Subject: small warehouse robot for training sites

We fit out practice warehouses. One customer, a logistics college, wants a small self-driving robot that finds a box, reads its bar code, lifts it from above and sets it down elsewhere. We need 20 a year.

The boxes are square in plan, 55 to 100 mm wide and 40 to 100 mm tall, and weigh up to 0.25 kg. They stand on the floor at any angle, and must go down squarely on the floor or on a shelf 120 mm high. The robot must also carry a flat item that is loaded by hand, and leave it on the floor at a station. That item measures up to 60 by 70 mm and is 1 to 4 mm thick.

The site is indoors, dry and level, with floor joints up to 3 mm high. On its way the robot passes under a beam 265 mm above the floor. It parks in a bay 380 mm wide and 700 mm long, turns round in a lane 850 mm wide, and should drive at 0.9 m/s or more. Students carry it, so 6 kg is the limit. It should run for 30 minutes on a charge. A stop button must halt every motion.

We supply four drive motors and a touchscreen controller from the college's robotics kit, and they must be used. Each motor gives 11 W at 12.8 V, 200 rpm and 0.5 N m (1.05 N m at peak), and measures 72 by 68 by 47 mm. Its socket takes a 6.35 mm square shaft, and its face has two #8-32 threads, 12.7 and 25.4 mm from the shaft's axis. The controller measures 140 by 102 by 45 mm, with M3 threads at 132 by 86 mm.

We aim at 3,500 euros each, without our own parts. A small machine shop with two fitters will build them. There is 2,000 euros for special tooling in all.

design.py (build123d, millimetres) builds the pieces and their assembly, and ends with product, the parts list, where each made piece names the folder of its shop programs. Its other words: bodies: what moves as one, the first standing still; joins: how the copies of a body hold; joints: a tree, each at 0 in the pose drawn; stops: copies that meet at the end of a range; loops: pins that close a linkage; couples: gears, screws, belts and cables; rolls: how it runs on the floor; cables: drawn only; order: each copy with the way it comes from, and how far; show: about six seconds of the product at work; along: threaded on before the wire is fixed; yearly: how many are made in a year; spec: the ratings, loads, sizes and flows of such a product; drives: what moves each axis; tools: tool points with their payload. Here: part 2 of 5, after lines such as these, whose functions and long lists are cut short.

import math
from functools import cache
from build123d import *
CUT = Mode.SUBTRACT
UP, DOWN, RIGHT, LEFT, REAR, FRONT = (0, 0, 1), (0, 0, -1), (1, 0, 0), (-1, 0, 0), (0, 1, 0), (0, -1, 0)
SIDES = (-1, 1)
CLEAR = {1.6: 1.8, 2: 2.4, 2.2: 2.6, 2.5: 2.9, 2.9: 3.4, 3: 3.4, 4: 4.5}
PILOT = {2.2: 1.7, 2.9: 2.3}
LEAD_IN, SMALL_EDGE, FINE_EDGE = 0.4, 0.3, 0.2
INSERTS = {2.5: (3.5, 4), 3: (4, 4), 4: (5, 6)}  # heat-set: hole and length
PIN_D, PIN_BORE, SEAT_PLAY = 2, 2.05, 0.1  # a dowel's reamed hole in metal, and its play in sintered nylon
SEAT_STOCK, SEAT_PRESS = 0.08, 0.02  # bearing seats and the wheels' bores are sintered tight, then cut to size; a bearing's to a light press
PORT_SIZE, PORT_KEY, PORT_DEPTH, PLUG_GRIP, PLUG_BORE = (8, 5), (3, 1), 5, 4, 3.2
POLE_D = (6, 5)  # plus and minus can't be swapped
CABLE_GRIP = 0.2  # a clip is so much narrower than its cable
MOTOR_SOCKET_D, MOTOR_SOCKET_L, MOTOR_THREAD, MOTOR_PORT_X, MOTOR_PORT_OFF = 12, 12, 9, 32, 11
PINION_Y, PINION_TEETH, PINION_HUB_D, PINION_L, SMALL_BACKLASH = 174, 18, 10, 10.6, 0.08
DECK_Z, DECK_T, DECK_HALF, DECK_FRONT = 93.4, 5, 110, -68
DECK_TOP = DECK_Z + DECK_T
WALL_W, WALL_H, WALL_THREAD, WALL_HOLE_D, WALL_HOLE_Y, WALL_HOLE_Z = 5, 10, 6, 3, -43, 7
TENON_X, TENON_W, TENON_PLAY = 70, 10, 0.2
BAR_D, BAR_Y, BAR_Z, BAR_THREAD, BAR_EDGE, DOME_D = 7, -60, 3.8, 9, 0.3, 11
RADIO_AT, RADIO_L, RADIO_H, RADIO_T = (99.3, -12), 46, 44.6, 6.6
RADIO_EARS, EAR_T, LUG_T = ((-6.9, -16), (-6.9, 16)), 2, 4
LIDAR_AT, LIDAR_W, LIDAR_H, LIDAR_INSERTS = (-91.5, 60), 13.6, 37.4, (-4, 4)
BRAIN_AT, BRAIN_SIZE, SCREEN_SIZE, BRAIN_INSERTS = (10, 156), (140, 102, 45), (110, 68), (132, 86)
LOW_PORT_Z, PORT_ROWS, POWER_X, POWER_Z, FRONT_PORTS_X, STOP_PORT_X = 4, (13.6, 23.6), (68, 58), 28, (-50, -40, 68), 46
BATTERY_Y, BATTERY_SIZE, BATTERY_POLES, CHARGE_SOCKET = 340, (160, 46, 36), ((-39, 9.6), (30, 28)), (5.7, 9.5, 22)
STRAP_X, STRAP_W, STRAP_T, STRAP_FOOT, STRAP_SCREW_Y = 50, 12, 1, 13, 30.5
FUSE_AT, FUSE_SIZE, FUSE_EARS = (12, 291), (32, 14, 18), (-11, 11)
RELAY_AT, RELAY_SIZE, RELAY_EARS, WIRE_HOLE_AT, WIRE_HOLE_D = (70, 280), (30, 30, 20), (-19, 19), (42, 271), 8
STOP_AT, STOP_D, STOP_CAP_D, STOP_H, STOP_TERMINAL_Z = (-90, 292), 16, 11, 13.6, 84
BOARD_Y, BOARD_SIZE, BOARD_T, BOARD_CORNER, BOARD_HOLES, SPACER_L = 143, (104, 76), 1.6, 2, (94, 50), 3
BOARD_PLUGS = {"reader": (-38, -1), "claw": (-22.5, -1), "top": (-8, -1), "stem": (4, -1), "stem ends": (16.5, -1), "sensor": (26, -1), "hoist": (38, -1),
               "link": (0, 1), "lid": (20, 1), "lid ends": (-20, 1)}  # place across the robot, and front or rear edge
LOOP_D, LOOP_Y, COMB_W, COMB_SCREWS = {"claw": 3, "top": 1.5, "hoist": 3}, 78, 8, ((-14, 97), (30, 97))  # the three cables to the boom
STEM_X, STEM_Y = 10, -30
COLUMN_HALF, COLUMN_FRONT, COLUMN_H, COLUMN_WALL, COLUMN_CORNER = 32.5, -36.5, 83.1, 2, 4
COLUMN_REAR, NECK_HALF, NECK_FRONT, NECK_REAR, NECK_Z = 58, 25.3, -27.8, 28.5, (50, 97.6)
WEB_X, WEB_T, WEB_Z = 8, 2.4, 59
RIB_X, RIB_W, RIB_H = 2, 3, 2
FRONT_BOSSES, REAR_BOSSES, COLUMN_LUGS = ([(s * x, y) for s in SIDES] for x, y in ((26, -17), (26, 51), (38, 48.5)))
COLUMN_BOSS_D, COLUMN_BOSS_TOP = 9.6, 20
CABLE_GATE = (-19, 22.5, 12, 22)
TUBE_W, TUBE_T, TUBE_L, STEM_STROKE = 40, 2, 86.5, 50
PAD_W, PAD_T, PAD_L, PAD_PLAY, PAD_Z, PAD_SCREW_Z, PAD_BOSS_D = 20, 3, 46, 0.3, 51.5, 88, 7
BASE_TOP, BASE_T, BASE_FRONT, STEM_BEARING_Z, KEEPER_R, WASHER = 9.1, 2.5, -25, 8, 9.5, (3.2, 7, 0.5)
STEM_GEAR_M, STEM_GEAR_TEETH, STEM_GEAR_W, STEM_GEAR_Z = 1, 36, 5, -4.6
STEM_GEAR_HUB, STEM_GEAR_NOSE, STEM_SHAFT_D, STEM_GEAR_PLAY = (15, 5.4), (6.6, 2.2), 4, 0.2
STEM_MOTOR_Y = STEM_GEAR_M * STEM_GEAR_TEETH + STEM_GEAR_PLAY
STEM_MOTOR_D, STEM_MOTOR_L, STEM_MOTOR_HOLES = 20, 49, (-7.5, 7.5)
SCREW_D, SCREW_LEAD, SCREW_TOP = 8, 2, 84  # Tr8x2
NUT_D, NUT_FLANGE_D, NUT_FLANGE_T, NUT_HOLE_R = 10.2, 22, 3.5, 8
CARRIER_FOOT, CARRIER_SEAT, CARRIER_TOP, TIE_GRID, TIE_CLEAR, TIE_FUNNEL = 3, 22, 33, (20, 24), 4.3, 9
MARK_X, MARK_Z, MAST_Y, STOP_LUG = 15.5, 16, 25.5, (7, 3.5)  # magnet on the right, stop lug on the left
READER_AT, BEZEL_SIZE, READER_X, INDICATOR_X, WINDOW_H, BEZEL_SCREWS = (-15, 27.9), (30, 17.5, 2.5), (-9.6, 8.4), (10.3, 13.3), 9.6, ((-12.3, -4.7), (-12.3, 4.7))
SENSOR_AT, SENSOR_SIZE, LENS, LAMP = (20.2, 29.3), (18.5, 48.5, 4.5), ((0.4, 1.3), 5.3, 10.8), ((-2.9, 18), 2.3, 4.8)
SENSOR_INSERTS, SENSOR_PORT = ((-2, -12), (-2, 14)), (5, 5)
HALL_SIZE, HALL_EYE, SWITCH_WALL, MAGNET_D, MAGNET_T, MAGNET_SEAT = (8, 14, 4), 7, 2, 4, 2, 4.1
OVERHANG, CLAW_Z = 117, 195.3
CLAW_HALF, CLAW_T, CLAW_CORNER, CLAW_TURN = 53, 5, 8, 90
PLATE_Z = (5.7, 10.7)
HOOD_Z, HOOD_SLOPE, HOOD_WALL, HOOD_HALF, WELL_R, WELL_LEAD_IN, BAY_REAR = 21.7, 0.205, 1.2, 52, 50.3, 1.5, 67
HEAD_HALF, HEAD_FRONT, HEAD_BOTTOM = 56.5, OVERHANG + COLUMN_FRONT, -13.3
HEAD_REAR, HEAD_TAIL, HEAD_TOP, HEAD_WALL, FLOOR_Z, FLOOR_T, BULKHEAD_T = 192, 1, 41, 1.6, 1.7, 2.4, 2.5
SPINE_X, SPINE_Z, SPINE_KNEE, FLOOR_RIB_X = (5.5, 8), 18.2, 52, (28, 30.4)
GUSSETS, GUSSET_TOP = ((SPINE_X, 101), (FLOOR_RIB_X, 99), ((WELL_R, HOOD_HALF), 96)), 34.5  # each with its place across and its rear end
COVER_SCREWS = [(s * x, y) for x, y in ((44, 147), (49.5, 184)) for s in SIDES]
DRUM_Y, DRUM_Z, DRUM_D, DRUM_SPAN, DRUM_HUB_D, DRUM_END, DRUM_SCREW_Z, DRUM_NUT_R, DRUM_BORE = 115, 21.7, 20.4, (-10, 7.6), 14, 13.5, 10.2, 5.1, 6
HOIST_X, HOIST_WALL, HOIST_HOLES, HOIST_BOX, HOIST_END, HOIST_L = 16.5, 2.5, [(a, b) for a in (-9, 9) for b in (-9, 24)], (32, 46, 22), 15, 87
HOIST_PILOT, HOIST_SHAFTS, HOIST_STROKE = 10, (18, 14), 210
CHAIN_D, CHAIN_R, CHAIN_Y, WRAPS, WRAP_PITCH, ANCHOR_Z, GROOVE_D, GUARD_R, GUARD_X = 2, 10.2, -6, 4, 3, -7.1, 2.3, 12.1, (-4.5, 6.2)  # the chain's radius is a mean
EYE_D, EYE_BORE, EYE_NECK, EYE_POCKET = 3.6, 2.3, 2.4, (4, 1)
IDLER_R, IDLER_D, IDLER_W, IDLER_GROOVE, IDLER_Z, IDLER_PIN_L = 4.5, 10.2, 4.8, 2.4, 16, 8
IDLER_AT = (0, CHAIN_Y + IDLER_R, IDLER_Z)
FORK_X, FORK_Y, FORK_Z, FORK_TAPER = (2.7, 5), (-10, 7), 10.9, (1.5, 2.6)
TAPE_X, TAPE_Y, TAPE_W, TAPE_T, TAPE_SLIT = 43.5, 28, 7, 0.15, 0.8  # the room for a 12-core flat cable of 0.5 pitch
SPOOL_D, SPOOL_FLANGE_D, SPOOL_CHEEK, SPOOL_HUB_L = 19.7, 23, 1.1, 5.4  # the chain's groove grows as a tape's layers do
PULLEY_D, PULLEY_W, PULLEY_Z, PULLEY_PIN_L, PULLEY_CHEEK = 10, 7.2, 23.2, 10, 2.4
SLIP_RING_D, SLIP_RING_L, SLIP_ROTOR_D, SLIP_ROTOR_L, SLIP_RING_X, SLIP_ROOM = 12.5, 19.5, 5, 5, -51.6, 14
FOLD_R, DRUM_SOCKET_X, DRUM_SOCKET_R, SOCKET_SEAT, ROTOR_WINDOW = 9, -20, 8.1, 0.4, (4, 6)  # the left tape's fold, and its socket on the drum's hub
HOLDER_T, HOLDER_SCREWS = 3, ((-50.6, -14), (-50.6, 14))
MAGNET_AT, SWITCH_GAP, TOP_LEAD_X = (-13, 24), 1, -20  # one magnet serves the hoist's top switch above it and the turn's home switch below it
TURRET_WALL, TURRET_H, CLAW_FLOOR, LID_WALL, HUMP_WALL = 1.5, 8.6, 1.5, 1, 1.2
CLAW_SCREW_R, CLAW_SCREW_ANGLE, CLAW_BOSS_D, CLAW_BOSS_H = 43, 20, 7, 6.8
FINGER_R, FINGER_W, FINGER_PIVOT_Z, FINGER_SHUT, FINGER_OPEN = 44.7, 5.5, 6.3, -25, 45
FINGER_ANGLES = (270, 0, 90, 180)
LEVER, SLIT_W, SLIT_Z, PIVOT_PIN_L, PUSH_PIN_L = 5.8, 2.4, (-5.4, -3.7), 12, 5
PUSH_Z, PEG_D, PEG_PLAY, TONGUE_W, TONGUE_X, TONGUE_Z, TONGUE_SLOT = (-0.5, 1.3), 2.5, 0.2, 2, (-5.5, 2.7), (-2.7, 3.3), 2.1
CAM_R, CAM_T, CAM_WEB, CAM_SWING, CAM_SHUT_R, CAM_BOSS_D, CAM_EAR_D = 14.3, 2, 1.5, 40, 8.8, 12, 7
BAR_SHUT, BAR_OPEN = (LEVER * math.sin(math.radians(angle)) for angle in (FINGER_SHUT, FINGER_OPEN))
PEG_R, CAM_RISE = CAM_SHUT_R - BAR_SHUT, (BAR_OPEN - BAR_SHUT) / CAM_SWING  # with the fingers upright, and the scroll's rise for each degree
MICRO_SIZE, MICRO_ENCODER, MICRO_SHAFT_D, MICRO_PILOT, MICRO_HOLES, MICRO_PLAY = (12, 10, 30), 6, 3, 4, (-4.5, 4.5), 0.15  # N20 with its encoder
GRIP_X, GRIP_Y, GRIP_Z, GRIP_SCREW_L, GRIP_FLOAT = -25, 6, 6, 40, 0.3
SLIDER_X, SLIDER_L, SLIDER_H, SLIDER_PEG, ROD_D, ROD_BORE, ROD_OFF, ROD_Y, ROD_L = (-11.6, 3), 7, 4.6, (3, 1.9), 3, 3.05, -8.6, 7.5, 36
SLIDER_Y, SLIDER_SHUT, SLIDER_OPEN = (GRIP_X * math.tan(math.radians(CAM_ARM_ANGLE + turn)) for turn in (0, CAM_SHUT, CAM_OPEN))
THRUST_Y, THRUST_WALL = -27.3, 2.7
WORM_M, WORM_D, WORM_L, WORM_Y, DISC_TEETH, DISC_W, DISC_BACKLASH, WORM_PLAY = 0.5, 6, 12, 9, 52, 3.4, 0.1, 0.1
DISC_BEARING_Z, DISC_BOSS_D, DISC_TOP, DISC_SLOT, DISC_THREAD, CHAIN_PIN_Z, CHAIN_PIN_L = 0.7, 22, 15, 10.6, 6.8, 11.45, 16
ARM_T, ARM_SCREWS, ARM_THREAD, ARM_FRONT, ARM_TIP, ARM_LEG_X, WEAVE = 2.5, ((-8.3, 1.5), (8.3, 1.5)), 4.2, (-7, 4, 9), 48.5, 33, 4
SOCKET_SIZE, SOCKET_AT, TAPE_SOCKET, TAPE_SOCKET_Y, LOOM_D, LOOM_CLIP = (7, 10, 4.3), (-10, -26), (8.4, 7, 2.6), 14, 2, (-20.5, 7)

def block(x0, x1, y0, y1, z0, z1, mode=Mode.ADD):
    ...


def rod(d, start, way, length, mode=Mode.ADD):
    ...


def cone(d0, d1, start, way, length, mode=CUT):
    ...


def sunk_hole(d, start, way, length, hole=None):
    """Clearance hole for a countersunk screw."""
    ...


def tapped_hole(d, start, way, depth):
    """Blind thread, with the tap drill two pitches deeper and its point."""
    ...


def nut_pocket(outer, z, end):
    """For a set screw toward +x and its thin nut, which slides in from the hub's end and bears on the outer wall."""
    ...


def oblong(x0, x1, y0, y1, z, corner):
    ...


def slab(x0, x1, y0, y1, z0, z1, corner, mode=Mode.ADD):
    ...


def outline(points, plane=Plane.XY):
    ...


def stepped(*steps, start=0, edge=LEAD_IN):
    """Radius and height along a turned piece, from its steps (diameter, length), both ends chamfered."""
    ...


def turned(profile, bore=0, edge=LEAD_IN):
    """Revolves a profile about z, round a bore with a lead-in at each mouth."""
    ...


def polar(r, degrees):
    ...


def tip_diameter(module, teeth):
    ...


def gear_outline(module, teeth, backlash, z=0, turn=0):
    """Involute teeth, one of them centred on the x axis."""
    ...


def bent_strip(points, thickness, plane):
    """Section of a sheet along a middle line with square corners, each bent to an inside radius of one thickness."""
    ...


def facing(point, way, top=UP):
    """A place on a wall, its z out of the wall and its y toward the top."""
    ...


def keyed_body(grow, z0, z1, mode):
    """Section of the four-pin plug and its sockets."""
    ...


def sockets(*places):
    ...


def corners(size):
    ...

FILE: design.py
def cross_wall_outline():
    with BuildSketch() as sketch:
        Rectangle(2 * (DECK_HALF - WALL_W - TENON_PLAY), WALL_H, align=(Align.CENTER, Align.MIN))
        with Locations(*[(s * TENON_X, 0) for s in SIDES]):
            Rectangle(TENON_W, DECK_T - 0.5, align=(Align.CENTER, Align.MAX))
    return sketch.sketch


def make_cross_wall():
    with BuildPart() as part:
        extrude(cross_wall_outline(), DECK_T, dir=UP)
    return part.part


def make_cable_comb():
    """Reaches over the deck's window and grips the cables to the boom, so that their plugs feel nothing of the stem's stroke."""
    places, rear, half = [BOARD_PLUGS[name][0] for name in LOOP_D], COMB_SCREWS[0][1], COMB_W / 2
    with BuildPart() as part:
        slab(min(places) - half, max(places) + half, rear - half, rear + half, 0, LUG_T, 2)
        for x, d in zip(places, LOOP_D.values()):
            slab(x - half, x + half, LOOP_Y - d, rear + 1, 0, LUG_T, 1)
            rod(d - CABLE_GRIP, (x, LOOP_Y, 0), UP, LUG_T, CUT)
            block(x - 0.35 * d, x + 0.35 * d, LOOP_Y - d, LOOP_Y, 0, LUG_T, CUT)
        with Locations(*COMB_SCREWS):
            rod(CLEAR[3], (0, 0, 0), UP, LUG_T, CUT)
    return part.part


BAR_L = 2 * (DECK_HALF - WALL_W)
ROUND_BAR = stepped((BAR_D, BAR_L), edge=BAR_EDGE)


def make_round_bar():
    with BuildPart() as part:
        turned(ROUND_BAR)
        tapped_hole(4, (0, 0, 0), UP, BAR_THREAD)
        tapped_hole(4, (0, 0, BAR_L), DOWN, BAR_THREAD)
    return part.part


STRAP_HALF, STRAP_H = BATTERY_SIZE[1] / 2 - STRAP_T / 2, BATTERY_SIZE[2] - STRAP_T / 2


def make_battery_strap():
    foot, low = STRAP_HALF + STRAP_FOOT, STRAP_T / 2
    with BuildPart() as part:
        line = [(-foot, low), (-STRAP_HALF, low), (-STRAP_HALF, STRAP_H), (STRAP_HALF, STRAP_H), (STRAP_HALF, low), (foot, low)]
        extrude(bent_strip(line, STRAP_T, Plane.YZ), STRAP_W / 2, both=True)
        for side in SIDES:
            rod(CLEAR[3], (0, side * STRAP_SCREW_Y, 0), UP, STRAP_T, CUT)
    return part.part


def make_battery():
    (x, y, z), groove = (BATTERY_SIZE[0] / 2, BATTERY_SIZE[1] / 2, BATTERY_SIZE[2]), STRAP_W / 2 + 0.2
    with BuildPart() as part:
        block(-x, x, -y, y, 0, z)
        fillet(part.edges(), 3)
        for side in SIDES:
            with BuildSketch(Plane.YZ.offset(side * STRAP_X)):
                Rectangle(4 * y, 4 * z)
                RectangleRounded(2 * (y - STRAP_T), 2 * (z - STRAP_T), 2, mode=CUT)
            extrude(amount=groove, both=True, mode=CUT)
        for d, (a, b) in zip(POLE_D, BATTERY_POLES):
            rod(d, (a, -y, b), REAR, PORT_DEPTH, CUT)
        # Charge socket for the 5.5 x 2.1 barrel plug
        bore, deep, high = CHARGE_SOCKET
        rod(bore + 4, (x, 0, high), RIGHT, 1)
        rod(bore, (x + 1, 0, high), LEFT, deep, CUT)
    return part.part


REAR_PORTS = [*((s * MOTOR_PORT_X, row) for s in SIDES for row in PORT_ROWS), (0, PORT_ROWS[0]), (STOP_PORT_X, PORT_ROWS[0])]
BRAIN_PORTS = [*(facing((x - BRAIN_AT[0], BRAIN_SIZE[1] / 2, z), REAR) for x, z in REAR_PORTS), *(facing((x - BRAIN_AT[0], -BRAIN_SIZE[1] / 2, LOW_PORT_Z), FRONT) for x in FRONT_PORTS_X)]
RADIO_PORT, LIDAR_PORT = facing((-RADIO_T / 2, 0, LOW_PORT_Z), LEFT), facing((0, LIDAR_W / 2, LOW_PORT_Z), REAR)


def make_plug():
    with BuildPart() as part:
        keyed_body(0.01, -PORT_DEPTH, PLUG_GRIP, Mode.ADD)
        rod(PLUG_BORE, (0, 0, PLUG_GRIP), DOWN, PLUG_GRIP + PORT_DEPTH, CUT)
    return part.part


def make_pole_plug(d):
    with BuildPart() as part:
        turned(stepped((d + 0.02, PORT_DEPTH), (d + 1, PLUG_GRIP), start=-PORT_DEPTH, edge=SMALL_EDGE), PLUG_BORE, FINE_EDGE)
    return part.part


def make_touchscreen_unit():
    (x, y, z), mid = (BRAIN_SIZE[0] / 2, BRAIN_SIZE[1] / 2, BRAIN_SIZE[2]), BRAIN_AT[0]
    with BuildPart() as part:
        slab(-x, x, -y, y, 0, z, 6)
        fillet(part.edges().group_by(Axis.Z)[-1], 4)
        slab(-SCREEN_SIZE[0] / 2, SCREEN_SIZE[0] / 2, -SCREEN_SIZE[1] / 2, SCREEN_SIZE[1] / 2, z - 1.5, z, 2, CUT)
        sockets(*BRAIN_PORTS)
        for d, pole in zip(POLE_D, POWER_X):
            rod(d, (pole - mid, y, POWER_Z), FRONT, PORT_DEPTH, CUT)
        with Locations(*corners(BRAIN_INSERTS)):
            rod(3, (0, 0, 0), UP, 7, CUT)
    return part.part


def make_touchscreen():
    with BuildPart() as part:
        slab(-SCREEN_SIZE[0] / 2, SCREEN_SIZE[0] / 2, -SCREEN_SIZE[1] / 2, SCREEN_SIZE[1] / 2, -1.5, -0.3, 2)
    return part.part


def make_radio():
    """A flat case on edge, its two swellings toward +x."""
    half, end = RADIO_T / 2, RADIO_L / 2
    with BuildPart() as part:
        block(-half, half, -end, end, 0, RADIO_H)
        fillet(part.edges().filter_by(Axis.X).group_by(Axis.Z)[-1], 3)
        chamfer([e for e in part.edges() if abs(abs(e.center().X) - half) < 0.01 and e.center().Z > 1], 1.2)
        with BuildSketch(Plane.XZ):
            with BuildLine():
                Polyline((half + 1, 27), (0, 27), (0, 0), (half + 2.2, 0), (half + 2.2, 15))
                TangentArc((half + 2.2, 15), (half + 1, 27), tangent=(0, 1))
            make_face()
            with BuildLine():
                Polyline((half + 1, 27), (0, 27), (0, RADIO_H - 2), (half + 0.6, RADIO_H - 2))
                ThreePointArc((half + 0.6, RADIO_H - 2), (half + 2.2, 35), (half + 1, 27))
            make_face()
        extrude(amount=end - 3, both=True)
        sockets(RADIO_PORT)
        for x, y in RADIO_EARS:
            slab(x - 3.5, 0, y - 3.5, y + 3.5, 0, EAR_T, 3)
            rod(CLEAR[3], (x, y, 0), UP, EAR_T, CUT)
    return part.part


def make_lidar():
    half = LIDAR_W / 2
    with BuildPart() as part:
        slab(-half, half, -half, half, 0, LIDAR_H, 3)
        chamfer(part.edges().group_by(Axis.Z)[-1], 1.2)
        block(-2, 0, -half - 0.8, 0, 0, LIDAR_H - 1.2)
        extrude(outline([(0, 0), (0, 15), (-half, 15), (-half - 5, 10.5), (-half - 5, 0)], Plane.XZ), 3.5, both=True)
        rod(3, (4, -half - 0.8, 17), REAR, 4)  # proximity eye
        sockets(LIDAR_PORT)
        for x in LIDAR_INSERTS:
            rod(3, (x, 0, 0), UP, 7, CUT)
    return part.part


def make_stop_switch():
    """Panel face at z = 0, with its thread and terminals below."""
    with BuildPart() as part:
        turned(stepped((STOP_D, DECK_TOP - STOP_TERMINAL_Z + 4), (STOP_D + 3, 3), (STOP_CAP_D, STOP_H - 3), start=STOP_TERMINAL_Z - DECK_TOP - 4, edge=0.8))
    return part.part


def make_stop_switch_nut():
    with BuildPart() as part:
        with BuildSketch():
            RegularPolygon(9, 6, major_radius=False, rotation=30)
            Circle(STOP_D / 2, mode=CUT)
        extrude(amount=2.5)
    return part.part


def make_fuse_holder():
    x, y, z = FUSE_SIZE[0] / 2, FUSE_SIZE[1] / 2, FUSE_SIZE[2]
    with BuildPart() as part:
        slab(-x, x, -y, y, 0, z, 2)
        slab(-4, 4, FUSE_EARS[0] - 4, FUSE_EARS[1] + 4, 0, EAR_T, 3)
        slab(-10, 10, -3, 3, z, z + 4, 1)  # the blade fuse's grip
        for ear in FUSE_EARS:
            rod(CLEAR[3], (0, ear, 0), UP, EAR_T, CUT)
    return part.part


def make_stop_relay():
    x, y, z = RELAY_SIZE[0] / 2, RELAY_SIZE[1] / 2, RELAY_SIZE[2]
    with BuildPart() as part:
        slab(-x, x, -y, y, 0, z, 2)
        fillet(part.edges().group_by(Axis.Z)[-1], 1)
        slab(RELAY_EARS[0] - 4, RELAY_EARS[1] + 4, -4, 4, 0, EAR_T, 3)
        for ear in RELAY_EARS:
            rod(CLEAR[3], (ear, 0, 0), UP, EAR_T, CUT)
    return part.part


def make_controller_board():
    with BuildPart() as part:
        slab(-BOARD_SIZE[0] / 2, BOARD_SIZE[0] / 2, -BOARD_SIZE[1] / 2, BOARD_SIZE[1] / 2, 0, BOARD_T, BOARD_CORNER)
        with Locations(*corners(BOARD_HOLES)):
            rod(3.2, (0, 0, 0), UP, BOARD_T, CUT)
    return part.part


def make_spacer():
    with BuildPart() as part:
        turned(stepped((6, SPACER_L), edge=0.2), 3.2, 0.2)
    return part.part


# ======== Column and stem

TUBE_Z = BASE_TOP + CARRIER_FOOT
PAD_FACE, PAD_BOSS = TUBE_W / 2 + PAD_PLAY, -NECK_FRONT
TIES = corners(TIE_GRID)
PAD_ANGLES = (0, 90, 180, 270)
STEM_SWITCHES_Z = (MARK_Z, MARK_Z + STEM_STROKE)


def funnel(sketch, way, depth):
    """A 45 degree lead-in that narrows from the sketch, along the way."""
    extrude(sketch, depth, dir=way, taper=45, mode=CUT)


def pad_grooves():
    """Open at the top, with a ledge under each pad, and a boss for the screw whose end pegs it."""
    back, half, top, lead_in = PAD_FACE + PAD_T, PAD_W / 2 + 0.2, NECK_Z[1], 0.6
    with BuildPart() as groove:
        block(PAD_FACE - 1, back, -half, half, PAD_Z, top)
        extrude(oblong(PAD_FACE - 2, back + lead_in, -half - lead_in, half + lead_in, top, lead_in + 0.1), lead_in, dir=DOWN, taper=45)
        rod(INSERTS[2.5][0], (back, 0, PAD_SCREW_Z), RIGHT, PAD_BOSS - back)
        rod(PAD_BOSS_D - 1, (PAD_BOSS, 0, PAD_SCREW_Z), RIGHT, NECK_REAR - PAD_BOSS)
    with PolarLocations(0, len(PAD_ANGLES)):
        rod(PAD_BOSS_D, (back, 0, PAD_SCREW_Z), RIGHT, PAD_BOSS - back)
        add(groove.part, mode=CUT)


def make_column():
    half, wall, face = COLUMN_HALF, COLUMN_WALL, COLUMN_FRONT
    (rx, rz), (sx, sz), bore = READER_AT, SENSOR_AT, TUBE_W / 2 + 0.8
    with BuildPart() as part:
        slab(-half, half, face, COLUMN_REAR, 0, COLUMN_H, COLUMN_CORNER)
        fillet(part.edges().group_by(Axis.Z)[-1], 3)
        fillet(part.edges().group_by(Axis.Z)[0], 1)
        slab(wall - half, half - wall, face + wall, COLUMN_REAR - wall, 0, COLUMN_H - wall, COLUMN_CORNER - wall, CUT)
        slab(RIB_X - RIB_W / 2, RIB_X + RIB_W / 2, face - RIB_H, face + wall, 0, COLUMN_H - 0.5, 0.9)
        # Guide neck, with the pads' grooves and a slot each for the stop lug and the switch mast. Two webs take the rear pad's thrust to the roof and the rear wall.
        slab(-NECK_HALF, NECK_HALF, NECK_FRONT, NECK_HALF, *NECK_Z, 2)
        slab(-NECK_HALF, MARK_X - 4.4, 0, NECK_REAR, *NECK_Z, 2)
        rod(STEM_MOTOR_D + 1, (0, STEM_MOTOR_Y, NECK_Z[0]), UP, WEB_Z - NECK_Z[0], CUT)
        for x in (-WEB_X, WEB_X):
            block(x - WEB_T / 2, x + WEB_T / 2, NECK_HALF, COLUMN_REAR - 1, WEB_Z, COLUMN_H - 1)
        block(1 - half, half - 1, -1, 1, NECK_Z[0], COLUMN_H - 1)
        block(-1, 1, face + 1, 0, NECK_Z[0], COLUMN_H - 1)
        block(-bore, bore, -bore, bore, 0, NECK_Z[1], CUT)
        funnel(oblong(-bore - 1, bore + 1, -bore - 1, bore + 1, NECK_Z[0], 1.1), UP, 1)
        pad_grooves()
        block(-MARK_X - STOP_LUG[0] / 2 - 0.4, -MARK_X + STOP_LUG[0] / 2 + 0.4, 0, TUBE_W / 2 + STOP_LUG[1] + 0.8, NECK_Z[0], TUBE_Z + STEM_STROKE, CUT)
        block(MARK_X - 4.4, NECK_HALF, bore, NECK_HALF, NECK_Z[0], STEM_SWITCHES_Z[1] + HALL_SIZE[1], CUT)
        # Bosses for the stem base, and rear lugs that are screwed from above, since the drive motors lie under them
        with Locations(*FRONT_BOSSES, *REAR_BOSSES):
            rod(COLUMN_BOSS_D, (0, 0, BASE_TOP), UP, COLUMN_BOSS_TOP - BASE_TOP)
            rod(INSERTS[4][0], (0, 0, BASE_TOP), UP, INSERTS[4][1] + 1.5, CUT)
        for side, (x, y) in zip(SIDES, COLUMN_LUGS):
            block(side * (half - wall), x, y - 4.5, y + 4.5, 0, LUG_T)
            rod(9, (x, y, 0), UP, LUG_T)
            rod(CLEAR[3], (x, y, 0), UP, LUG_T, CUT)
        # Seat over the round bar
        rod(BAR_D + 0.4, (-half, BAR_Y - STEM_Y, BAR_Z), RIGHT, 2 * half, CUT)
        block(-half, half, BAR_Y - STEM_Y - BAR_D / 2 - 0.2, BAR_Y - STEM_Y + BAR_D / 2 + 0.2, 0, BAR_Z, CUT)
        # Code reader and sensor
        block(1 - half, rx + READER_X[0], face + 1, face + 9, rz - 8, rz + 8)
        block(rx + READER_X[0] - 0.1, rx + READER_X[1] + 0.1, face, face + 9, rz - WINDOW_H / 2 - 0.1, rz + WINDOW_H / 2 + 0.1, CUT)
        rod(2.6, (rx + sum(INDICATOR_X) / 2, face, rz), REAR, wall, CUT)
        for x, z in BEZEL_SCREWS:
            rod(PILOT[2.2], (rx + x, face, rz + z), REAR, 7.8, CUT)
        for x, z in SENSOR_INSERTS:
            rod(CLEAR[2.5], (sx + x, face, sz + z), REAR, wall, CUT)
        rod(5, (sx + SENSOR_PORT[0], face, sz + SENSOR_PORT[1]), REAR, wall, CUT)
        # The cables' way out, and the driver's way in
        block(*CABLE_GATE[:2], COLUMN_REAR - wall, COLUMN_REAR, *CABLE_GATE[2:], CUT)
        rod(8, (sx + SENSOR_INSERTS[1][0], COLUMN_REAR, sz + SENSOR_INSERTS[1][1]), FRONT, wall, CUT)
    return part.part


STEM_BEARING = (4, 13, 5)  # 624
STEM_BEARING_TOP = STEM_BEARING_Z + STEM_BEARING[2]


def make_stem_base():
    """Stands over the spur gears, and carries the screw's bearing, the motor and both end switches."""
    half, under = COLUMN_HALF - COLUMN_WALL - 0.3, BASE_TOP - BASE_T
    with BuildPart() as part:
        slab(-half, half, BASE_FRONT, COLUMN_REAR - COLUMN_WALL - 0.3, under, BASE_TOP, 2.5)
        with Locations(*FRONT_BOSSES):
            rod(8, (0, 0, 0), UP, under)
        with Locations(*FRONT_BOSSES, *REAR_BOSSES):
            rod(CLEAR[4], (0, 0, 0), UP, BASE_TOP, CUT)
        slab(-KEEPER_R - 4, KEEPER_R + 4, -9, 9, under, STEM_BEARING_TOP, 6)
        rod(STEM_BEARING[1] - SEAT_STOCK, (0, 0, STEM_BEARING_Z), UP, STEM_BEARING[2], CUT)
        cone(STEM_BEARING[1] + 0.6, STEM_BEARING[1] - SEAT_STOCK, (0, 0, STEM_BEARING_TOP), DOWN, 0.3)
        rod(STEM_BEARING[1] - 2.4, (0, 0, 0), UP, BASE_TOP, CUT)
        for side in SIDES:
            rod(PILOT[2.9], (side * KEEPER_R, 0, under), UP, STEM_BEARING_TOP, CUT)
        rod(7.4, (0, STEM_MOTOR_Y, 0), UP, BASE_TOP, CUT)
        for x in STEM_MOTOR_HOLES:
            sunk_hole(2.5, (x, STEM_MOTOR_Y, under), UP, BASE_T)
        top = STEM_SWITCHES_Z[1] + HALL_EYE + 4
        block(MARK_X - 4, MARK_X + 4, MAST_Y, MAST_Y + SWITCH_WALL, BASE_TOP, top)
        block(MARK_X + 3.5, MARK_X + 5.5, MAST_Y, MAST_Y + 8, BASE_TOP, top)
        for z in STEM_SWITCHES_Z:
            rod(CLEAR[2.5], (MARK_X, MAST_Y, z + HALL_EYE), REAR, SWITCH_WALL, CUT)
    return part.part


def make_stem_tube():
    with BuildPart() as part:
        with BuildSketch():
            Rectangle(TUBE_W, TUBE_W)
            Rectangle(TUBE_W - 2 * TUBE_T, TUBE_W - 2 * TUBE_T, mode=CUT)
        extrude(amount=TUBE_L)
        rod(MAGNET_SEAT, (MARK_X, TUBE_W / 2, MARK_Z - TUBE_Z), FRONT, TUBE_T, CUT)
    return part.part


def pad_outline():
    with BuildSketch() as sketch:
        add(oblong(-PAD_W / 2, PAD_W / 2, 0, PAD_L, 0, 1.5))
        with Locations((0, PAD_SCREW_Z - PAD_Z)):
            Circle(CLEAR[2.5] / 2, mode=CUT)
    return sketch.sketch


def make_guide_pad():
    with BuildPart() as part:
        extrude(pad_outline(), PAD_T, dir=UP)
    return part.part


SPIGOT_HALF = TUBE_W / 2 - TUBE_T - 0.25


def make_nut_carrier():
    """Closes the tube's foot; four tie screws, led by funnels into heat-set inserts, clamp the tube between it and the boom."""
    with BuildPart() as part:
        slab(-SPIGOT_HALF, SPIGOT_HALF, -SPIGOT_HALF, SPIGOT_HALF, BASE_TOP, CARRIER_TOP, 1.5)
        chamfer(part.edges().group_by(Axis.Z)[-1], 0.8)
        slab(0.2 - TUBE_W / 2, TUBE_W / 2 - 0.2, 0.2 - TUBE_W / 2, TUBE_W / 2 - 0.2, BASE_TOP, TUBE_Z, 1)
        slab(2 - SPIGOT_HALF, SPIGOT_HALF - 2, 2 - SPIGOT_HALF, SPIGOT_HALF - 2, BASE_TOP, CARRIER_SEAT, 1, CUT)
        rod(NUT_D + 0.3, (0, 0, 0), UP, CARRIER_TOP, CUT)
        with Locations(*TIES):
            rod(INSERTS[4][0], (0, 0, CARRIER_SEAT), UP, INSERTS[4][1], CUT)
            rod(CLEAR[4], (0, 0, CARRIER_SEAT), UP, CARRIER_TOP, CUT)
            cone(TIE_FUNNEL, CLEAR[4], (0, 0, CARRIER_TOP), DOWN, (TIE_FUNNEL - CLEAR[4]) / 2)
        for side in SIDES:
            rod(PILOT[2.9], (0, side * NUT_HOLE_R, CARRIER_SEAT), UP, 8, CUT)
        block(-MARK_X - STOP_LUG[0] / 2, -MARK_X + STOP_LUG[0] / 2, SPIGOT_HALF, TUBE_W / 2 + STOP_LUG[1], BASE_TOP, TUBE_Z)
    return part.part


def flatted_shaft(d, z0, z1, flat_from, flat_to):
    """Round shaft with a flat 0.5 deep toward +x."""
    rod(d, (0, 0, z0), UP, z1 - z0)
    block(d / 2 - 0.5, d, -d, d, flat_from, flat_to, CUT)


def make_lead_screw():
    with BuildPart() as part:
        turned(stepped((SCREW_D, SCREW_TOP - STEM_BEARING_TOP), start=STEM_BEARING_TOP, edge=0.8))
        flatted_shaft(STEM_SHAFT_D, STEM_GEAR_Z, STEM_BEARING_TOP, STEM_GEAR_Z, STEM_GEAR_Z + STEM_GEAR_HUB[1])
    return part.part


def make_lead_nut():
    """The flange's seat is at z = 0."""
    with BuildPart() as part:
        turned(stepped((NUT_D, 1.5), (NUT_FLANGE_D, NUT_FLANGE_T), (NUT_D, 10), start=-NUT_FLANGE_T - 1.5), SCREW_D + 0.1)
        with PolarLocations(NUT_HOLE_R, 4):
            rod(3.5, (0, 0, 0), DOWN, NUT_FLANGE_T, CUT)
    return part.part


STEM_GEAR = stepped(STEM_GEAR_HUB, (tip_diameter(STEM_GEAR_M, STEM_GEAR_TEETH), STEM_GEAR_W), STEM_GEAR_NOSE, edge=SMALL_EDGE)


def make_stem_gear():
    low, high = STEM_GEAR_HUB[1], STEM_GEAR_HUB[1] + STEM_GEAR_W
    with BuildPart() as part:
        turned(stepped(STEM_GEAR_HUB, (STEM_GEAR_HUB[0] + 2, STEM_GEAR_W), STEM_GEAR_NOSE, edge=SMALL_EDGE), STEM_SHAFT_D, SMALL_EDGE)
        extrude(gear_outline(STEM_GEAR_M, STEM_GEAR_TEETH, SMALL_BACKLASH, low), STEM_GEAR_W, dir=UP)
        rod(STEM_SHAFT_D, (0, 0, low), UP, high - low, CUT)
        rod(2.5, (0, 0, low / 2), RIGHT, STEM_GEAR_HUB[0], CUT)
    return part.part


def make_stem_motor():
    with BuildPart() as part:
        turned(stepped((STEM_MOTOR_D - 1, 8), (STEM_MOTOR_D, STEM_MOTOR_L - 8), (7, 0.8), start=-STEM_MOTOR_L, edge=0.3))
        rod(STEM_SHAFT_D + 0.06, (0, 0, 1), DOWN, 7, CUT)
        for x in STEM_MOTOR_HOLES:
            rod(2.5, (x, 0, 0), DOWN, 4.5, CUT)
    return part.part


def make_stem_motor_shaft():
    with BuildPart() as part:
        flatted_shaft(STEM_SHAFT_D, -5.9, 13.5, 2, 13.5)
    return part.part


def window_unit(span, back, front):
    """Body that fills a window of the bezel, with the flange that the bezel holds."""
    block(*span, -WINDOW_H / 2, WINDOW_H / 2, back, front)
    block(*span, -WINDOW_H / 2 - 1, WINDOW_H / 2 + 1, 0, 0.8)


def make_reader_bezel():
    x, y, z = BEZEL_SIZE[0] / 2, BEZEL_SIZE[1] / 2, BEZEL_SIZE[2]
    with BuildPart() as part:
        with BuildSketch():
            RectangleRounded(2 * x, 2 * y, 3.5)
            with Locations((0.5, -y - 24 + 1.3)):
                Circle(24, mode=CUT)
        extrude(amount=z)
        slab(-4.5, 6.5, WINDOW_H / 2 + 0.9, y - 0.4, z, z + 0.5, 0.8)
        slab(-13.8, -10.8, -2.2, 2.2, z, z + 0.5, 0.5)
        for left, right in (READER_X, INDICATOR_X):
            block(left - 0.1, right + 0.1, -WINDOW_H / 2 - 0.1, WINDOW_H / 2 + 0.1, 0, z, CUT)
            block(left - 0.1, right + 0.1, -WINDOW_H / 2 - 1.1, WINDOW_H / 2 + 1.1, 0, 0.8, CUT)
        with Locations(*BEZEL_SCREWS):
            rod(2.4, (0, 0, 0), UP, z, CUT)
    return part.part


READER_DEPTH = 8


def make_code_reader():
    with BuildPart() as part:
        window_unit(READER_X, -READER_DEPTH, BEZEL_SIZE[2] - 1)
        with Locations((sum(READER_X) / 2, 0, BEZEL_SIZE[2] - 1)), GridLocations(3.5, 3, 5, 3):
            rod(2, (0, 0, 0), UP, 0.8)  # emitters
    return part.part


def make_indicator():
    with BuildPart() as part:
        window_unit(INDICATOR_X, 0, BEZEL_SIZE[2] + 0.2)
    return part.part


def oval(size, z):
    with BuildSketch(Plane.XY.offset(z)) as sketch:
        with Locations(size[0]):
            Ellipse(*size[1:])
    return sketch.sketch


def make_stem_sensor():
    x, y, z = SENSOR_SIZE[0] / 2, SENSOR_SIZE[1] / 2, SENSOR_SIZE[2]
    with BuildPart() as part:
        slab(-x, x, -y, y, 0, z, 3)
        fillet(part.edges().group_by(Axis.Z)[-1], 1.3)
        for size in (LENS, LAMP):
            extrude(oval(size, z - 0.6), 1, dir=UP, mode=CUT)
        with Locations(*SENSOR_INSERTS):
            rod(2.5, (0, 0, 0), UP, 3.6, CUT)
    return part.part


def oval_window(size):
    with BuildPart() as part:
        extrude(oval(size, SENSOR_SIZE[2] - 0.6), 1.2, dir=UP)
    return part.part


def make_sensor_lens():
    return oval_window(LENS)


def make_sensor_lamp():
    return oval_window(LAMP)


def make_hall_switch():
    """Senses at the origin; its thread is at the other end, and its lead leaves toward +x."""
    x, y, z = HALL_SIZE
    with BuildPart() as part:
        slab(-x / 2, x / 2, (HALL_EYE - y) / 2, (HALL_EYE + y) / 2, 0, z, 1)
        rod(2.5, (0, HALL_EYE, 0), UP, z, CUT)
    return part.part


# ======== Boom and hoist

def hood_height(y):
    return HOOD_Z + HOOD_SLOPE * y


def hood_body(half, drop, corner):
    """Sloping prism with round shoulders, its roof so far under the hood's outside."""
    y, high = -CLAW_HALF - 5, 60
    with BuildPart() as part:
        with BuildSketch(Plane.XZ.offset(-y)):
            with Locations((0, hood_height(y) - drop - high / 2)):
                RectangleRounded(2 * half, high, corner)
        extrude(amount=160, dir=(0, 1, HOOD_SLOPE))
    return part.part


def under_roof(x0, x1, front, rear, low, mode=Mode.ADD):
    """A rib that hangs from the hood's roof."""
    side_view = [(front, low), (rear, low), (rear, hood_height(rear) - 0.5), (front, hood_height(front) - 0.5)]
    side_rib(side_view, x0, x1, mode)


def side_rib(side_view, x0, x1, mode=Mode.ADD):
    extrude(outline(side_view, Plane.YZ.offset(min(x0, x1))), abs(x1 - x0), dir=RIGHT, mode=mode)


def pin_notches(x, y, z, length):
    """A pin drops in from above and lies between blind ends; its load keeps it seated."""
    d, half = PIN_D + SEAT_PLAY, length / 2 + SEAT_PLAY
    rod(d, (x - half, y, z), RIGHT, 2 * half, CUT)
    block(x - half, x + half, y - d / 2, y + d / 2, z, HEAD_TOP, CUT)


def idler_fork():
    """Holds the idler. Its tapered foot keys the raised disc against turning, and the disc's pin stops in its notch."""
    (_, half), (front, rear), (narrow, high) = FORK_X, FORK_Y, FORK_TAPER
    with BuildPart() as fork:
        under_roof(-half, half, front, rear, FORK_Z)
        chamfer(fork.edges().group_by(Axis.Z)[0].filter_by(Axis.X), 1)
        for side in SIDES:
            extrude(outline([(side * half, FORK_Z), (side * (half - narrow), FORK_Z), (side * half, FORK_Z + high)], Plane.XZ), DISC_BOSS_D, both=True, mode=CUT)
        block(-half, half, CHAIN_Y - 1.4, CHAIN_Y + 1.4, FORK_Z, CHAIN_PIN_Z + PIN_D / 2 + 0.2, CUT)
    return fork.part


def well_outline(grow, z):
    """Round for the claw's turret, and square behind for its arm."""
    with BuildSketch(Plane.XY.offset(z)) as sketch:
        with BuildLine():
            r, rear = WELL_R + grow, BAY_REAR + grow
            FilletPolyline((r, 0), (r, rear), (-r, rear), (-r, 0), radius=3 + grow)
            ThreePointArc((-r, 0), (0, -r), (r, 0))
        make_face()
    return sketch.sketch


FLOOR_TOP = PLATE_Z[0]
COVER_FRONT = HEAD_FRONT + BULKHEAD_T
HEAD_CORNER = 4

HEAD_CABLES = {"claw": (-33, DRUM_Z), "top": (8, 12), "hoist": (HOIST_X + HOIST_BOX[2] / 2, DRUM_Z)}  # where they enter the cover's back
NOTCH_HALF = 4
ARM_TOP = DISC_TOP + ARM_T
TOP_SWITCH_AT = (*MAGNET_AT, ARM_TOP + SWITCH_GAP + HALL_SIZE[2])
PULLEY_Y = TAPE_Y + (PULLEY_D + TAPE_T) / 2
GUARD_REAR = DRUM_Y + GUARD_R + 1.6


def make_boom():
    low, high = PLATE_Z
    with BuildPart() as room:
        extrude(well_outline(0, 0), 50, dir=UP)
        block(-WELL_R, WELL_R, 0, HEAD_FRONT, low + 2, 50)
        add(hood_body(WELL_R + 0.1, HOOD_WALL, 2), mode=Mode.INTERSECT)
    with BuildPart() as hood:
        slab(-HOOD_HALF - 1, HOOD_HALF + 1, -HOOD_HALF, HEAD_FRONT + CLAW_CORNER, high - 1, 50, CLAW_CORNER)
        add(hood_body(HOOD_HALF, 0, 3.4), mode=Mode.INTERSECT)
    with BuildPart() as part:
        # Top plate and hood
        slab(-CLAW_HALF, CLAW_HALF, -CLAW_HALF, HEAD_FRONT + 2 * CLAW_CORNER, low, high, CLAW_CORNER)
        fillet(part.edges().group_by(Axis.Z)[-1], 0.8)
        chamfer(part.edges().group_by(Axis.Z)[0], 0.4)
        add(hood.part)
        block(-HEAD_HALF, HEAD_HALF, HEAD_FRONT + 1, HEAD_REAR, 0, 50, CUT)
        add(room.part, mode=CUT)
        funnel(well_outline(WELL_LEAD_IN, low), UP, WELL_LEAD_IN)
        # Head block: skirt, floor and bulkhead
        with BuildPart() as head:
            slab(-HEAD_HALF, HEAD_HALF, HEAD_FRONT, HEAD_REAR, HEAD_BOTTOM, hood_height(HEAD_FRONT) + 0.3, HEAD_CORNER)
            extrude(outline([(HEAD_FRONT + HEAD_CORNER, HEAD_BOTTOM), (HEAD_REAR, HEAD_BOTTOM), (HEAD_REAR, HEAD_TAIL)], Plane.YZ), HEAD_HALF, both=True, mode=CUT)
            block(-HEAD_HALF, HEAD_HALF, COVER_FRONT, HEAD_REAR, FLOOR_TOP, 50, CUT)
            slab(2.2 - HEAD_HALF, HEAD_HALF - 2.2, COVER_FRONT, HEAD_REAR - 2.2, HEAD_BOTTOM, FLOOR_TOP - FLOOR_T, 2, CUT)
        # A spine on each side of the chain leads its pull to the bulkhead; gussets and floor ribs lead it on to the stem
        for side in SIDES:
            spine, floor_rib = ([side * x for x in span] for span in (SPINE_X, FLOOR_RIB_X))
            under_roof(*spine, FORK_Y[0], HEAD_FRONT + 0.5, SPINE_Z)
            side_rib([(SPINE_KNEE, SPINE_Z), (BAY_REAR + 1, low + 1), (HEAD_FRONT, low + 1), (HEAD_FRONT, SPINE_Z)], *spine)
            for (x0, x1), rear in GUSSETS:
                side_rib([(COVER_FRONT, FLOOR_TOP), (rear, FLOOR_TOP), (rear, FLOOR_TOP + 2), (COVER_FRONT + 1, GUSSET_TOP), (COVER_FRONT, GUSSET_TOP)], side * x0, side * x1)
            side_rib([(COVER_FRONT, FLOOR_TOP - 1), (COVER_FRONT, HEAD_BOTTOM + 3), (OVERHANG + NECK_HALF, FLOOR_Z - 2), (OVERHANG + NECK_HALF, FLOOR_TOP - 1)], *floor_rib)
        # Seat and spigot for the stem
        slab(-FLOOR_RIB_X[0] - 1, FLOOR_RIB_X[0] + 1, COVER_FRONT - 1, OVERHANG + NECK_HALF, FLOOR_Z, FLOOR_TOP, 0.5)
        with BuildPart() as spigot:
            slab(-SPIGOT_HALF, SPIGOT_HALF, OVERHANG - SPIGOT_HALF, OVERHANG + SPIGOT_HALF, FLOOR_Z - 5, FLOOR_Z, 1.5)
            chamfer(spigot.edges().group_by(Axis.Z)[0], 0.8)
        with Locations(*TIES):
            rod(TIE_CLEAR, (0, OVERHANG, FLOOR_TOP), DOWN, 10, CUT)
        # Hoist motor's wall, chain guard, slip ring's bosses and cover's posts
        block(HOIST_X - HOIST_WALL, HOIST_X, DRUM_Y - HOIST_END, DRUM_Y - HOIST_END + HOIST_BOX[1], FLOOR_TOP, DRUM_Z + HOIST_BOX[0] / 2 - 2)
        rod(HOIST_PILOT + 0.4, (HOIST_X, DRUM_Y, DRUM_Z), LEFT, HOIST_WALL, CUT)
        block(HOIST_X - HOIST_WALL, HOIST_X, DRUM_Y - HOIST_PILOT / 2 - 0.2, DRUM_Y + HOIST_PILOT / 2 + 0.2, DRUM_Z, HEAD_TOP, CUT)
        for z, y in HOIST_HOLES:
            rod(CLEAR[3], (HOIST_X, DRUM_Y + y, DRUM_Z + z), LEFT, HOIST_WALL, CUT)
        add(chain_guard(DRUM_Y - 6, FLOOR_TOP, DRUM_Z))
        with Locations(*HOLDER_SCREWS):
            rod(7, (0, DRUM_Y, FLOOR_TOP), DOWN, 6)
            rod(PILOT[2.2], (0, DRUM_Y, FLOOR_TOP), DOWN, 6, CUT)
        with Locations(*COVER_SCREWS):
            rod(7, (0, 0, FLOOR_TOP), UP, HEAD_TOP - HEAD_WALL - FLOOR_TOP)
            rod(PILOT[2.9], (0, 0, HEAD_TOP - HEAD_WALL), DOWN, 10, CUT)
        # Tabs that fill the cover's notches and clamp the cables against it
        for name, (x, z) in HEAD_CABLES.items():
            block(x - NOTCH_HALF + 0.3, x + NOTCH_HALF - 0.3, HEAD_REAR - 2.4, HEAD_REAR, FLOOR_TOP, z - 0.3)
            rod(LOOP_D[name] - CABLE_GRIP, (x, HEAD_REAR, z), FRONT, 2.4, CUT)
        # Idler's fork, and the chain's way through roof and bulkhead
        under_roof(-SPINE_X[0], SPINE_X[0], *FORK_Y, SPINE_Z)
        add(idler_fork())
        block(-FORK_X[0], FORK_X[0], CHAIN_Y - 2, IDLER_AT[1] + IDLER_D / 2 + 0.5, 0, 50, CUT)
        block(-FORK_X[0], FORK_X[0], CHAIN_Y, IDLER_AT[1] + 19, SPINE_Z, 50, CUT)
        pin_notches(*IDLER_AT, IDLER_PIN_L)
        block(-SPINE_X[0], SPINE_X[0], HEAD_FRONT, COVER_FRONT, 24, 33, CUT)
        # Cheeks for the tapes' pulleys, and the tapes' way
        gap = PULLEY_W / 2 + 0.3
        for side in SIDES:
            x = side * TAPE_X
            with BuildPart() as cheeks:
                under_roof(x - side * (gap + PULLEY_CHEEK), side * (WELL_R + 0.5), PULLEY_Y - 6, PULLEY_Y + 6, PULLEY_Z - 3.5)
                add(hood_body(HOOD_HALF - 0.5, 0.4, 3), mode=Mode.INTERSECT)
            block(x - gap, x + gap, PULLEY_Y - 6.5, PULLEY_Y + 11, ARM_TOP, 50, CUT)
            pin_notches(x, PULLEY_Y, PULLEY_Z, PULLEY_PIN_L)
            block(x - gap - 0.6, x + gap + 0.6, HEAD_FRONT, COVER_FRONT, 28, 33, CUT)
        # Pad for the top switch, and its lead's window and clip
        x, y, z = TOP_SWITCH_AT
        block(x - 4, x + 4, y - 3, y + HALL_EYE + 4, z, hood_height(y - 3) - 0.3)
        block(x - 4, x + 4, y + HALL_EYE - 4, y + HALL_EYE + 4, z, hood_height(y + HALL_EYE - 4) - 0.1)
        rod(CLEAR[2.5], (x, y + HALL_EYE, z), UP, SWITCH_WALL, CUT)
        rod(5.4, (x, y + HALL_EYE, z + SWITCH_WALL), UP, 12, CUT)
        block(TOP_LEAD_X - 4, TOP_LEAD_X + 4, HEAD_FRONT, COVER_FRONT, low + 2, low + 8, CUT)
        add(cable_clip(TOP_LEAD_X, DRUM_Y, FLOOR_TOP, LOOP_D["top"]))
    return part.part


def chain_guard(front, low, high):
    """Stands less than a chain's thickness over the wound chain, so that a slack turn stays in its groove."""
    with BuildPart(mode=Mode.PRIVATE) as guard:
        block(*GUARD_X, front, GUARD_REAR, low, high)
        rod(2 * GUARD_R, (GUARD_X[0], DRUM_Y, DRUM_Z), RIGHT, GUARD_X[1] - GUARD_X[0], CUT)
    return guard.part


def cable_clip(x, y, z, d):
    """Stands at z, and grips a cable that runs along y."""
    with BuildPart(mode=Mode.PRIVATE) as clip:
        block(x - d / 2 - 1, x + d / 2 + 1, y - 1.5, y + 1.5, z, z + 1.2 * d)
        rod(d - CABLE_GRIP, (x, y - 1.5, z + 0.6 * d), REAR, 3, CUT)
        block(x - 0.35 * d, x + 0.35 * d, y - 1.5, y + 1.5, z + 0.6 * d, z + 1.2 * d, CUT)
    return clip.part


def cover_body(inset):
    front, knee = COVER_FRONT + 0.2, (HEAD_TOP - HOOD_Z) / HOOD_SLOPE
    with BuildPart() as part:
        slab(inset - HEAD_HALF, HEAD_HALF - inset, HEAD_FRONT - 10, HEAD_REAR - inset, FLOOR_TOP, HEAD_TOP - inset, HEAD_CORNER - inset)
        slope = [(HEAD_FRONT - 11, hood_height(HEAD_FRONT - 11) - inset), (knee + 5, hood_height(knee + 5) - inset), (HEAD_FRONT - 11, 50)]
        extrude(outline(slope, Plane.YZ), HEAD_HALF, both=True, mode=CUT)
        fillet([e for e in part.edges() if e.bounding_box().min.Z > DRUM_Z and e.center().Y > HEAD_FRONT], 3 - inset)
        block(-HEAD_HALF, HEAD_HALF, HEAD_FRONT - 11, front, 0, 50, CUT)
    return part.part


def make_hoist_cover():
    with BuildPart() as part:
        add(cover_body(0))
        add(cover_body(HEAD_WALL), mode=CUT)
        add(chain_guard(DRUM_Y - 3, DRUM_Z + 0.3, HEAD_TOP - HEAD_WALL))
        with Locations(*COVER_SCREWS):
            rod(CLEAR[2.9], (0, 0, HEAD_TOP), DOWN, HEAD_WALL, CUT)
        for name, (x, z) in HEAD_CABLES.items():
            block(x - NOTCH_HALF, x + NOTCH_HALF, HEAD_REAR - HEAD_WALL, HEAD_REAR, FLOOR_TOP, z, CUT)
            rod(LOOP_D[name] - CABLE_GRIP, (x, HEAD_REAR, z), FRONT, HEAD_WALL, CUT)
    return part.part


SPOOL_HALF = TAPE_W / 2 + SPOOL_CHEEK
SPOOL = ((SPOOL_FLANGE_D, SPOOL_CHEEK), (SPOOL_D, TAPE_W), (SPOOL_FLANGE_D, SPOOL_CHEEK))
SPOOL_SCREW_Z = SPOOL_HALF + SPOOL_HUB_L - DRUM_END + DRUM_SCREW_Z
SLIP_ROTOR_X = SLIP_RING_X + SLIP_RING_L


def hoist_bore(z0, z1):
    """For the hoist motor's flatted shaft."""
    with BuildPart(mode=Mode.PRIVATE) as bore:
        flatted_shaft(DRUM_BORE + SEAT_PLAY, z0, z1, z0, z1)
    return bore.part


def wound_radius(degrees):
    """Of a tape on its spool and of the chain in its groove alike, so far round from their fixed ends."""
    return SPOOL_D / 2 + TAPE_T * (degrees / 360 + 0.5)


def chain_groove(r):
    """A quarter turn."""
    with BuildPart() as groove:
        with BuildLine():
            Helix(WRAP_PITCH, WRAP_PITCH / 4, r)
        with BuildSketch(Plane.XZ), Locations((r, 0)):
            Circle(GROOVE_D / 2)
        sweep(is_frenet=True)
    return groove.part


def make_drum():
    """Winds the chain in a groove that grows with the tapes' layers, and the flat cable on a spool at its far end, which holds the slip ring."""
    start, floor, seat = -TAPE_X - SPOOL_HALF, SLIP_ROTOR_X + 0.8, wound_radius(0) - CHAIN_D / 2
    neck = floor + SLIP_ROTOR_L
    grooves = [chain_groove(wound_radius(90 * quarter + 45)) for quarter in range(4 * WRAPS + 1)]
    with BuildPart() as part:
        turned(stepped(*SPOOL, (SLIP_ROOM + 3, neck + TAPE_X - SPOOL_HALF), (DRUM_HUB_D, DRUM_SPAN[0] - neck), (DRUM_D, DRUM_SPAN[1] - DRUM_SPAN[0]), (DRUM_HUB_D, DRUM_END - DRUM_SPAN[1]), start=start, edge=SMALL_EDGE))
        for quarter, groove in enumerate(grooves):
            with Locations(Pos(0, 0, ANCHOR_Z + quarter * WRAP_PITCH / 4) * Rot(0, 0, 90 * quarter)):
                add(groove, mode=CUT)
        rod(EYE_D + 0.4, (seat, 0, ANCHOR_Z), RIGHT, CHAIN_D, CUT)
        rod(PILOT[2.2], (seat, 0, ANCHOR_Z), LEFT, 5.3, CUT)
        add(hoist_bore(HOIST_X - HOIST_SHAFTS[0] - 0.5, DRUM_END), mode=CUT)
        cone(DRUM_BORE + 1, DRUM_BORE - 1, (0, 0, DRUM_END), DOWN, 1)
        nut_pocket(DRUM_NUT_R, DRUM_SCREW_Z, DRUM_END)
        # Room for the slip ring, and its rotor's seat
        rod(SLIP_ROOM, (0, 0, start), UP, floor - start, CUT)
        rod(SLIP_ROTOR_D + SEAT_PLAY, (0, 0, floor), UP, HOIST_X - HOIST_SHAFTS[0] - floor, CUT)
        cone(SLIP_ROTOR_D + 1.5, SLIP_ROTOR_D - 0.5, (0, 0, floor), UP, 1)
        # The flat cable is folded square and bonded on a flat, and leaves the spool through a slot in its inner cheek
        block(FOLD_R, SPOOL_D, -SPOOL_D / 2, SPOOL_D / 2, -TAPE_X - TAPE_W / 2, -TAPE_X + TAPE_W / 2, CUT)
        block(FOLD_R, FOLD_R + TAPE_SLIT, -TAPE_W / 2, TAPE_W / 2, -TAPE_X + TAPE_W / 2, -TAPE_X + SPOOL_HALF, CUT)
        # Seat for its socket, over a window for the rotor's leads
        (y, z), (wide, long) = (size / 2 + SEAT_PLAY for size in TAPE_SOCKET[:2]), (size / 2 for size in ROTOR_WINDOW)
        with Locations((0, 0, DRUM_SOCKET_X)):
            block(DRUM_HUB_D / 4, DRUM_SOCKET_R + SOCKET_SEAT, -y - 1, y + 1, -z - 1, z + 1)
            block(DRUM_SOCKET_R, DRUM_SOCKET_R + SOCKET_SEAT, -y, y, -z, z, CUT)
            block(0, DRUM_SOCKET_R, -wide, wide, -long, long, CUT)
    return part.part


def make_tape_spool():
    """On the motor's second shaft; the tape's end is bonded in its slit."""
    with BuildPart() as part:
        turned(stepped(*SPOOL, (DRUM_HUB_D, SPOOL_HUB_L), start=-SPOOL_HALF, edge=SMALL_EDGE))
        add(hoist_bore(-SPOOL_HALF, SPOOL_HALF + SPOOL_HUB_L), mode=CUT)
        cone(DRUM_BORE + 1, DRUM_BORE - 1, (0, 0, -SPOOL_HALF), UP, 1)
        nut_pocket(DRUM_NUT_R, SPOOL_SCREW_Z, SPOOL_HALF + SPOOL_HUB_L)
        block(DRUM_BORE / 2 + 2, SPOOL_D, -TAPE_SLIT / 2, TAPE_SLIT / 2, -TAPE_W / 2, TAPE_W / 2, CUT)
    return part.part


def make_slip_ring():
    with BuildPart() as part:
        turned(stepped((SLIP_RING_D, SLIP_RING_L)))
        rod(SLIP_ROTOR_D + 0.06, (0, 0, SLIP_RING_L), DOWN, 2 * SLIP_ROTOR_L + 0.1, CUT)
    return part.part


def make_slip_ring_rotor():
    with BuildPart() as part:
        turned(stepped((SLIP_ROTOR_D, 3 * SLIP_ROTOR_L), start=SLIP_RING_L - 2 * SLIP_ROTOR_L))
    return part.part


def make_slip_ring_holder():
    """The drum's axis lies over y = 0."""
    axis, half, (x, reach) = DRUM_Z - FLOOR_TOP, SLIP_RING_D / 2 + 2, HOLDER_SCREWS[1]
    with BuildPart() as part:
        slab(x - 3.6, x + 3.6, -reach - 3.6, reach + 3.6, 0, EAR_T, 3)
        block(SLIP_RING_X, SLIP_RING_X + HOLDER_T, -half, half, 0, axis)
        rod(2 * half, (SLIP_RING_X, 0, axis), RIGHT, HOLDER_T)
        rod(SLIP_RING_D + SEAT_PLAY, (SLIP_RING_X, 0, axis), RIGHT, HOLDER_T, CUT)
        with Locations(*HOLDER_SCREWS):
            rod(CLEAR[2.2], (0, 0, 0), UP, EAR_T, CUT)
    return part.part


def make_chain_eye():
    """Crimped on each end of the chain, which leaves it toward +y."""
    with BuildPart() as part:
        rod(EYE_D, (0, 0, -CHAIN_D / 2), UP, CHAIN_D)
        rod(CHAIN_D - 0.2, (0, 0, 0), REAR, EYE_NECK)
        rod(EYE_BORE, (0, 0, -CHAIN_D / 2), UP, CHAIN_D, CUT)
    return part.part


PULLEY = stepped((PULLEY_D, PULLEY_W), start=-PULLEY_W / 2, edge=FINE_EDGE)
IDLER = stepped((IDLER_D, (IDLER_W - IDLER_GROOVE) / 2), (2 * IDLER_R - CHAIN_D, IDLER_GROOVE), (IDLER_D, (IDLER_W - IDLER_GROOVE) / 2), start=-IDLER_W / 2, edge=FINE_EDGE)
IDLER_BORE = 2.1


def make_idler():
    with BuildPart() as part:
        turned(IDLER, IDLER_BORE, FINE_EDGE)
    return part.part


def make_tape_pulley():
    with BuildPart() as part:
        turned(PULLEY, IDLER_BORE, FINE_EDGE)
    return part.part


def make_hoist_motor():
    """Worm gearbox with its mounting face at z = 0, and the motor and encoder behind it along y."""
    wide, long, thick = HOIST_BOX
    with BuildPart() as part:
        slab(-wide / 2, wide / 2, -HOIST_END, long - HOIST_END, -thick, 0, 3)
        rod(24.4, (0, long - HOIST_END, -thick / 2), REAR, HOIST_L - long)
        rod(HOIST_PILOT, (0, 0, 0), UP, 1.5)
        rod(DRUM_BORE + 0.06, (0, 0, 1.5), DOWN, thick + 1.5, CUT)
        with Locations(*HOIST_HOLES):
            rod(3, (0, 0, 0), DOWN, 7, CUT)
    return part.part


def make_hoist_motor_shaft():
    near, far = HOIST_SHAFTS[0], -HOIST_BOX[2] - HOIST_SHAFTS[1]
    with BuildPart() as part:
        flatted_shaft(DRUM_BORE, far, near, 2.5, near)
        block(DRUM_BORE / 2 - 0.5, DRUM_BORE, -DRUM_BORE, DRUM_BORE, far, -HOIST_BOX[2] - 0.2, CUT)
    return part.part


# ======== Claw

DISC_BEARING, THRUST_BEARING = (4, 9, 4), (3, 10, 4)  # 684 and 623
DISC_SEAT = DISC_BEARING_Z + DISC_BEARING[2]
CLAW_SCREWS = [polar(CLAW_SCREW_R, a + CLAW_SCREW_ANGLE) for a in FINGER_ANGLES]
PUSH_PIN_Z = FINGER_PIVOT_Z - LEVER
FINGER_GAP = FINGER_W / 2 + 0.3
CLAW_TOP, CAM_TOP = TURRET_H + LID_WALL, CLAW_FLOOR + CAM_T
CAM_REACH = PEG_R + BAR_OPEN + CAM_RISE + (PEG_D + PEG_PLAY) / 2 + CAM_WEB
MICRO_HALF, ROD_X, THRUST_FRONT = MICRO_SIZE[0] / 2 + MICRO_PLAY, GRIP_X + ROD_OFF, THRUST_Y - THRUST_BEARING[2]
SLIDER_STOPS = (SLIDER_OPEN - SLIDER_L / 2 - 0.1, SLIDER_SHUT + SLIDER_L / 2 + 0.1)
DISC_HOLE_R = tip_diameter(WORM_M, DISC_TEETH) / 2 + 0.3


def trough(d, x, z, y0, y1):
    """A round seat along y that is open upward."""
    rod(d, (x, y0, z), REAR, y1 - y0, CUT)
    block(x - d / 2, x + d / 2, y0, y1, z, DISC_TOP, CUT)
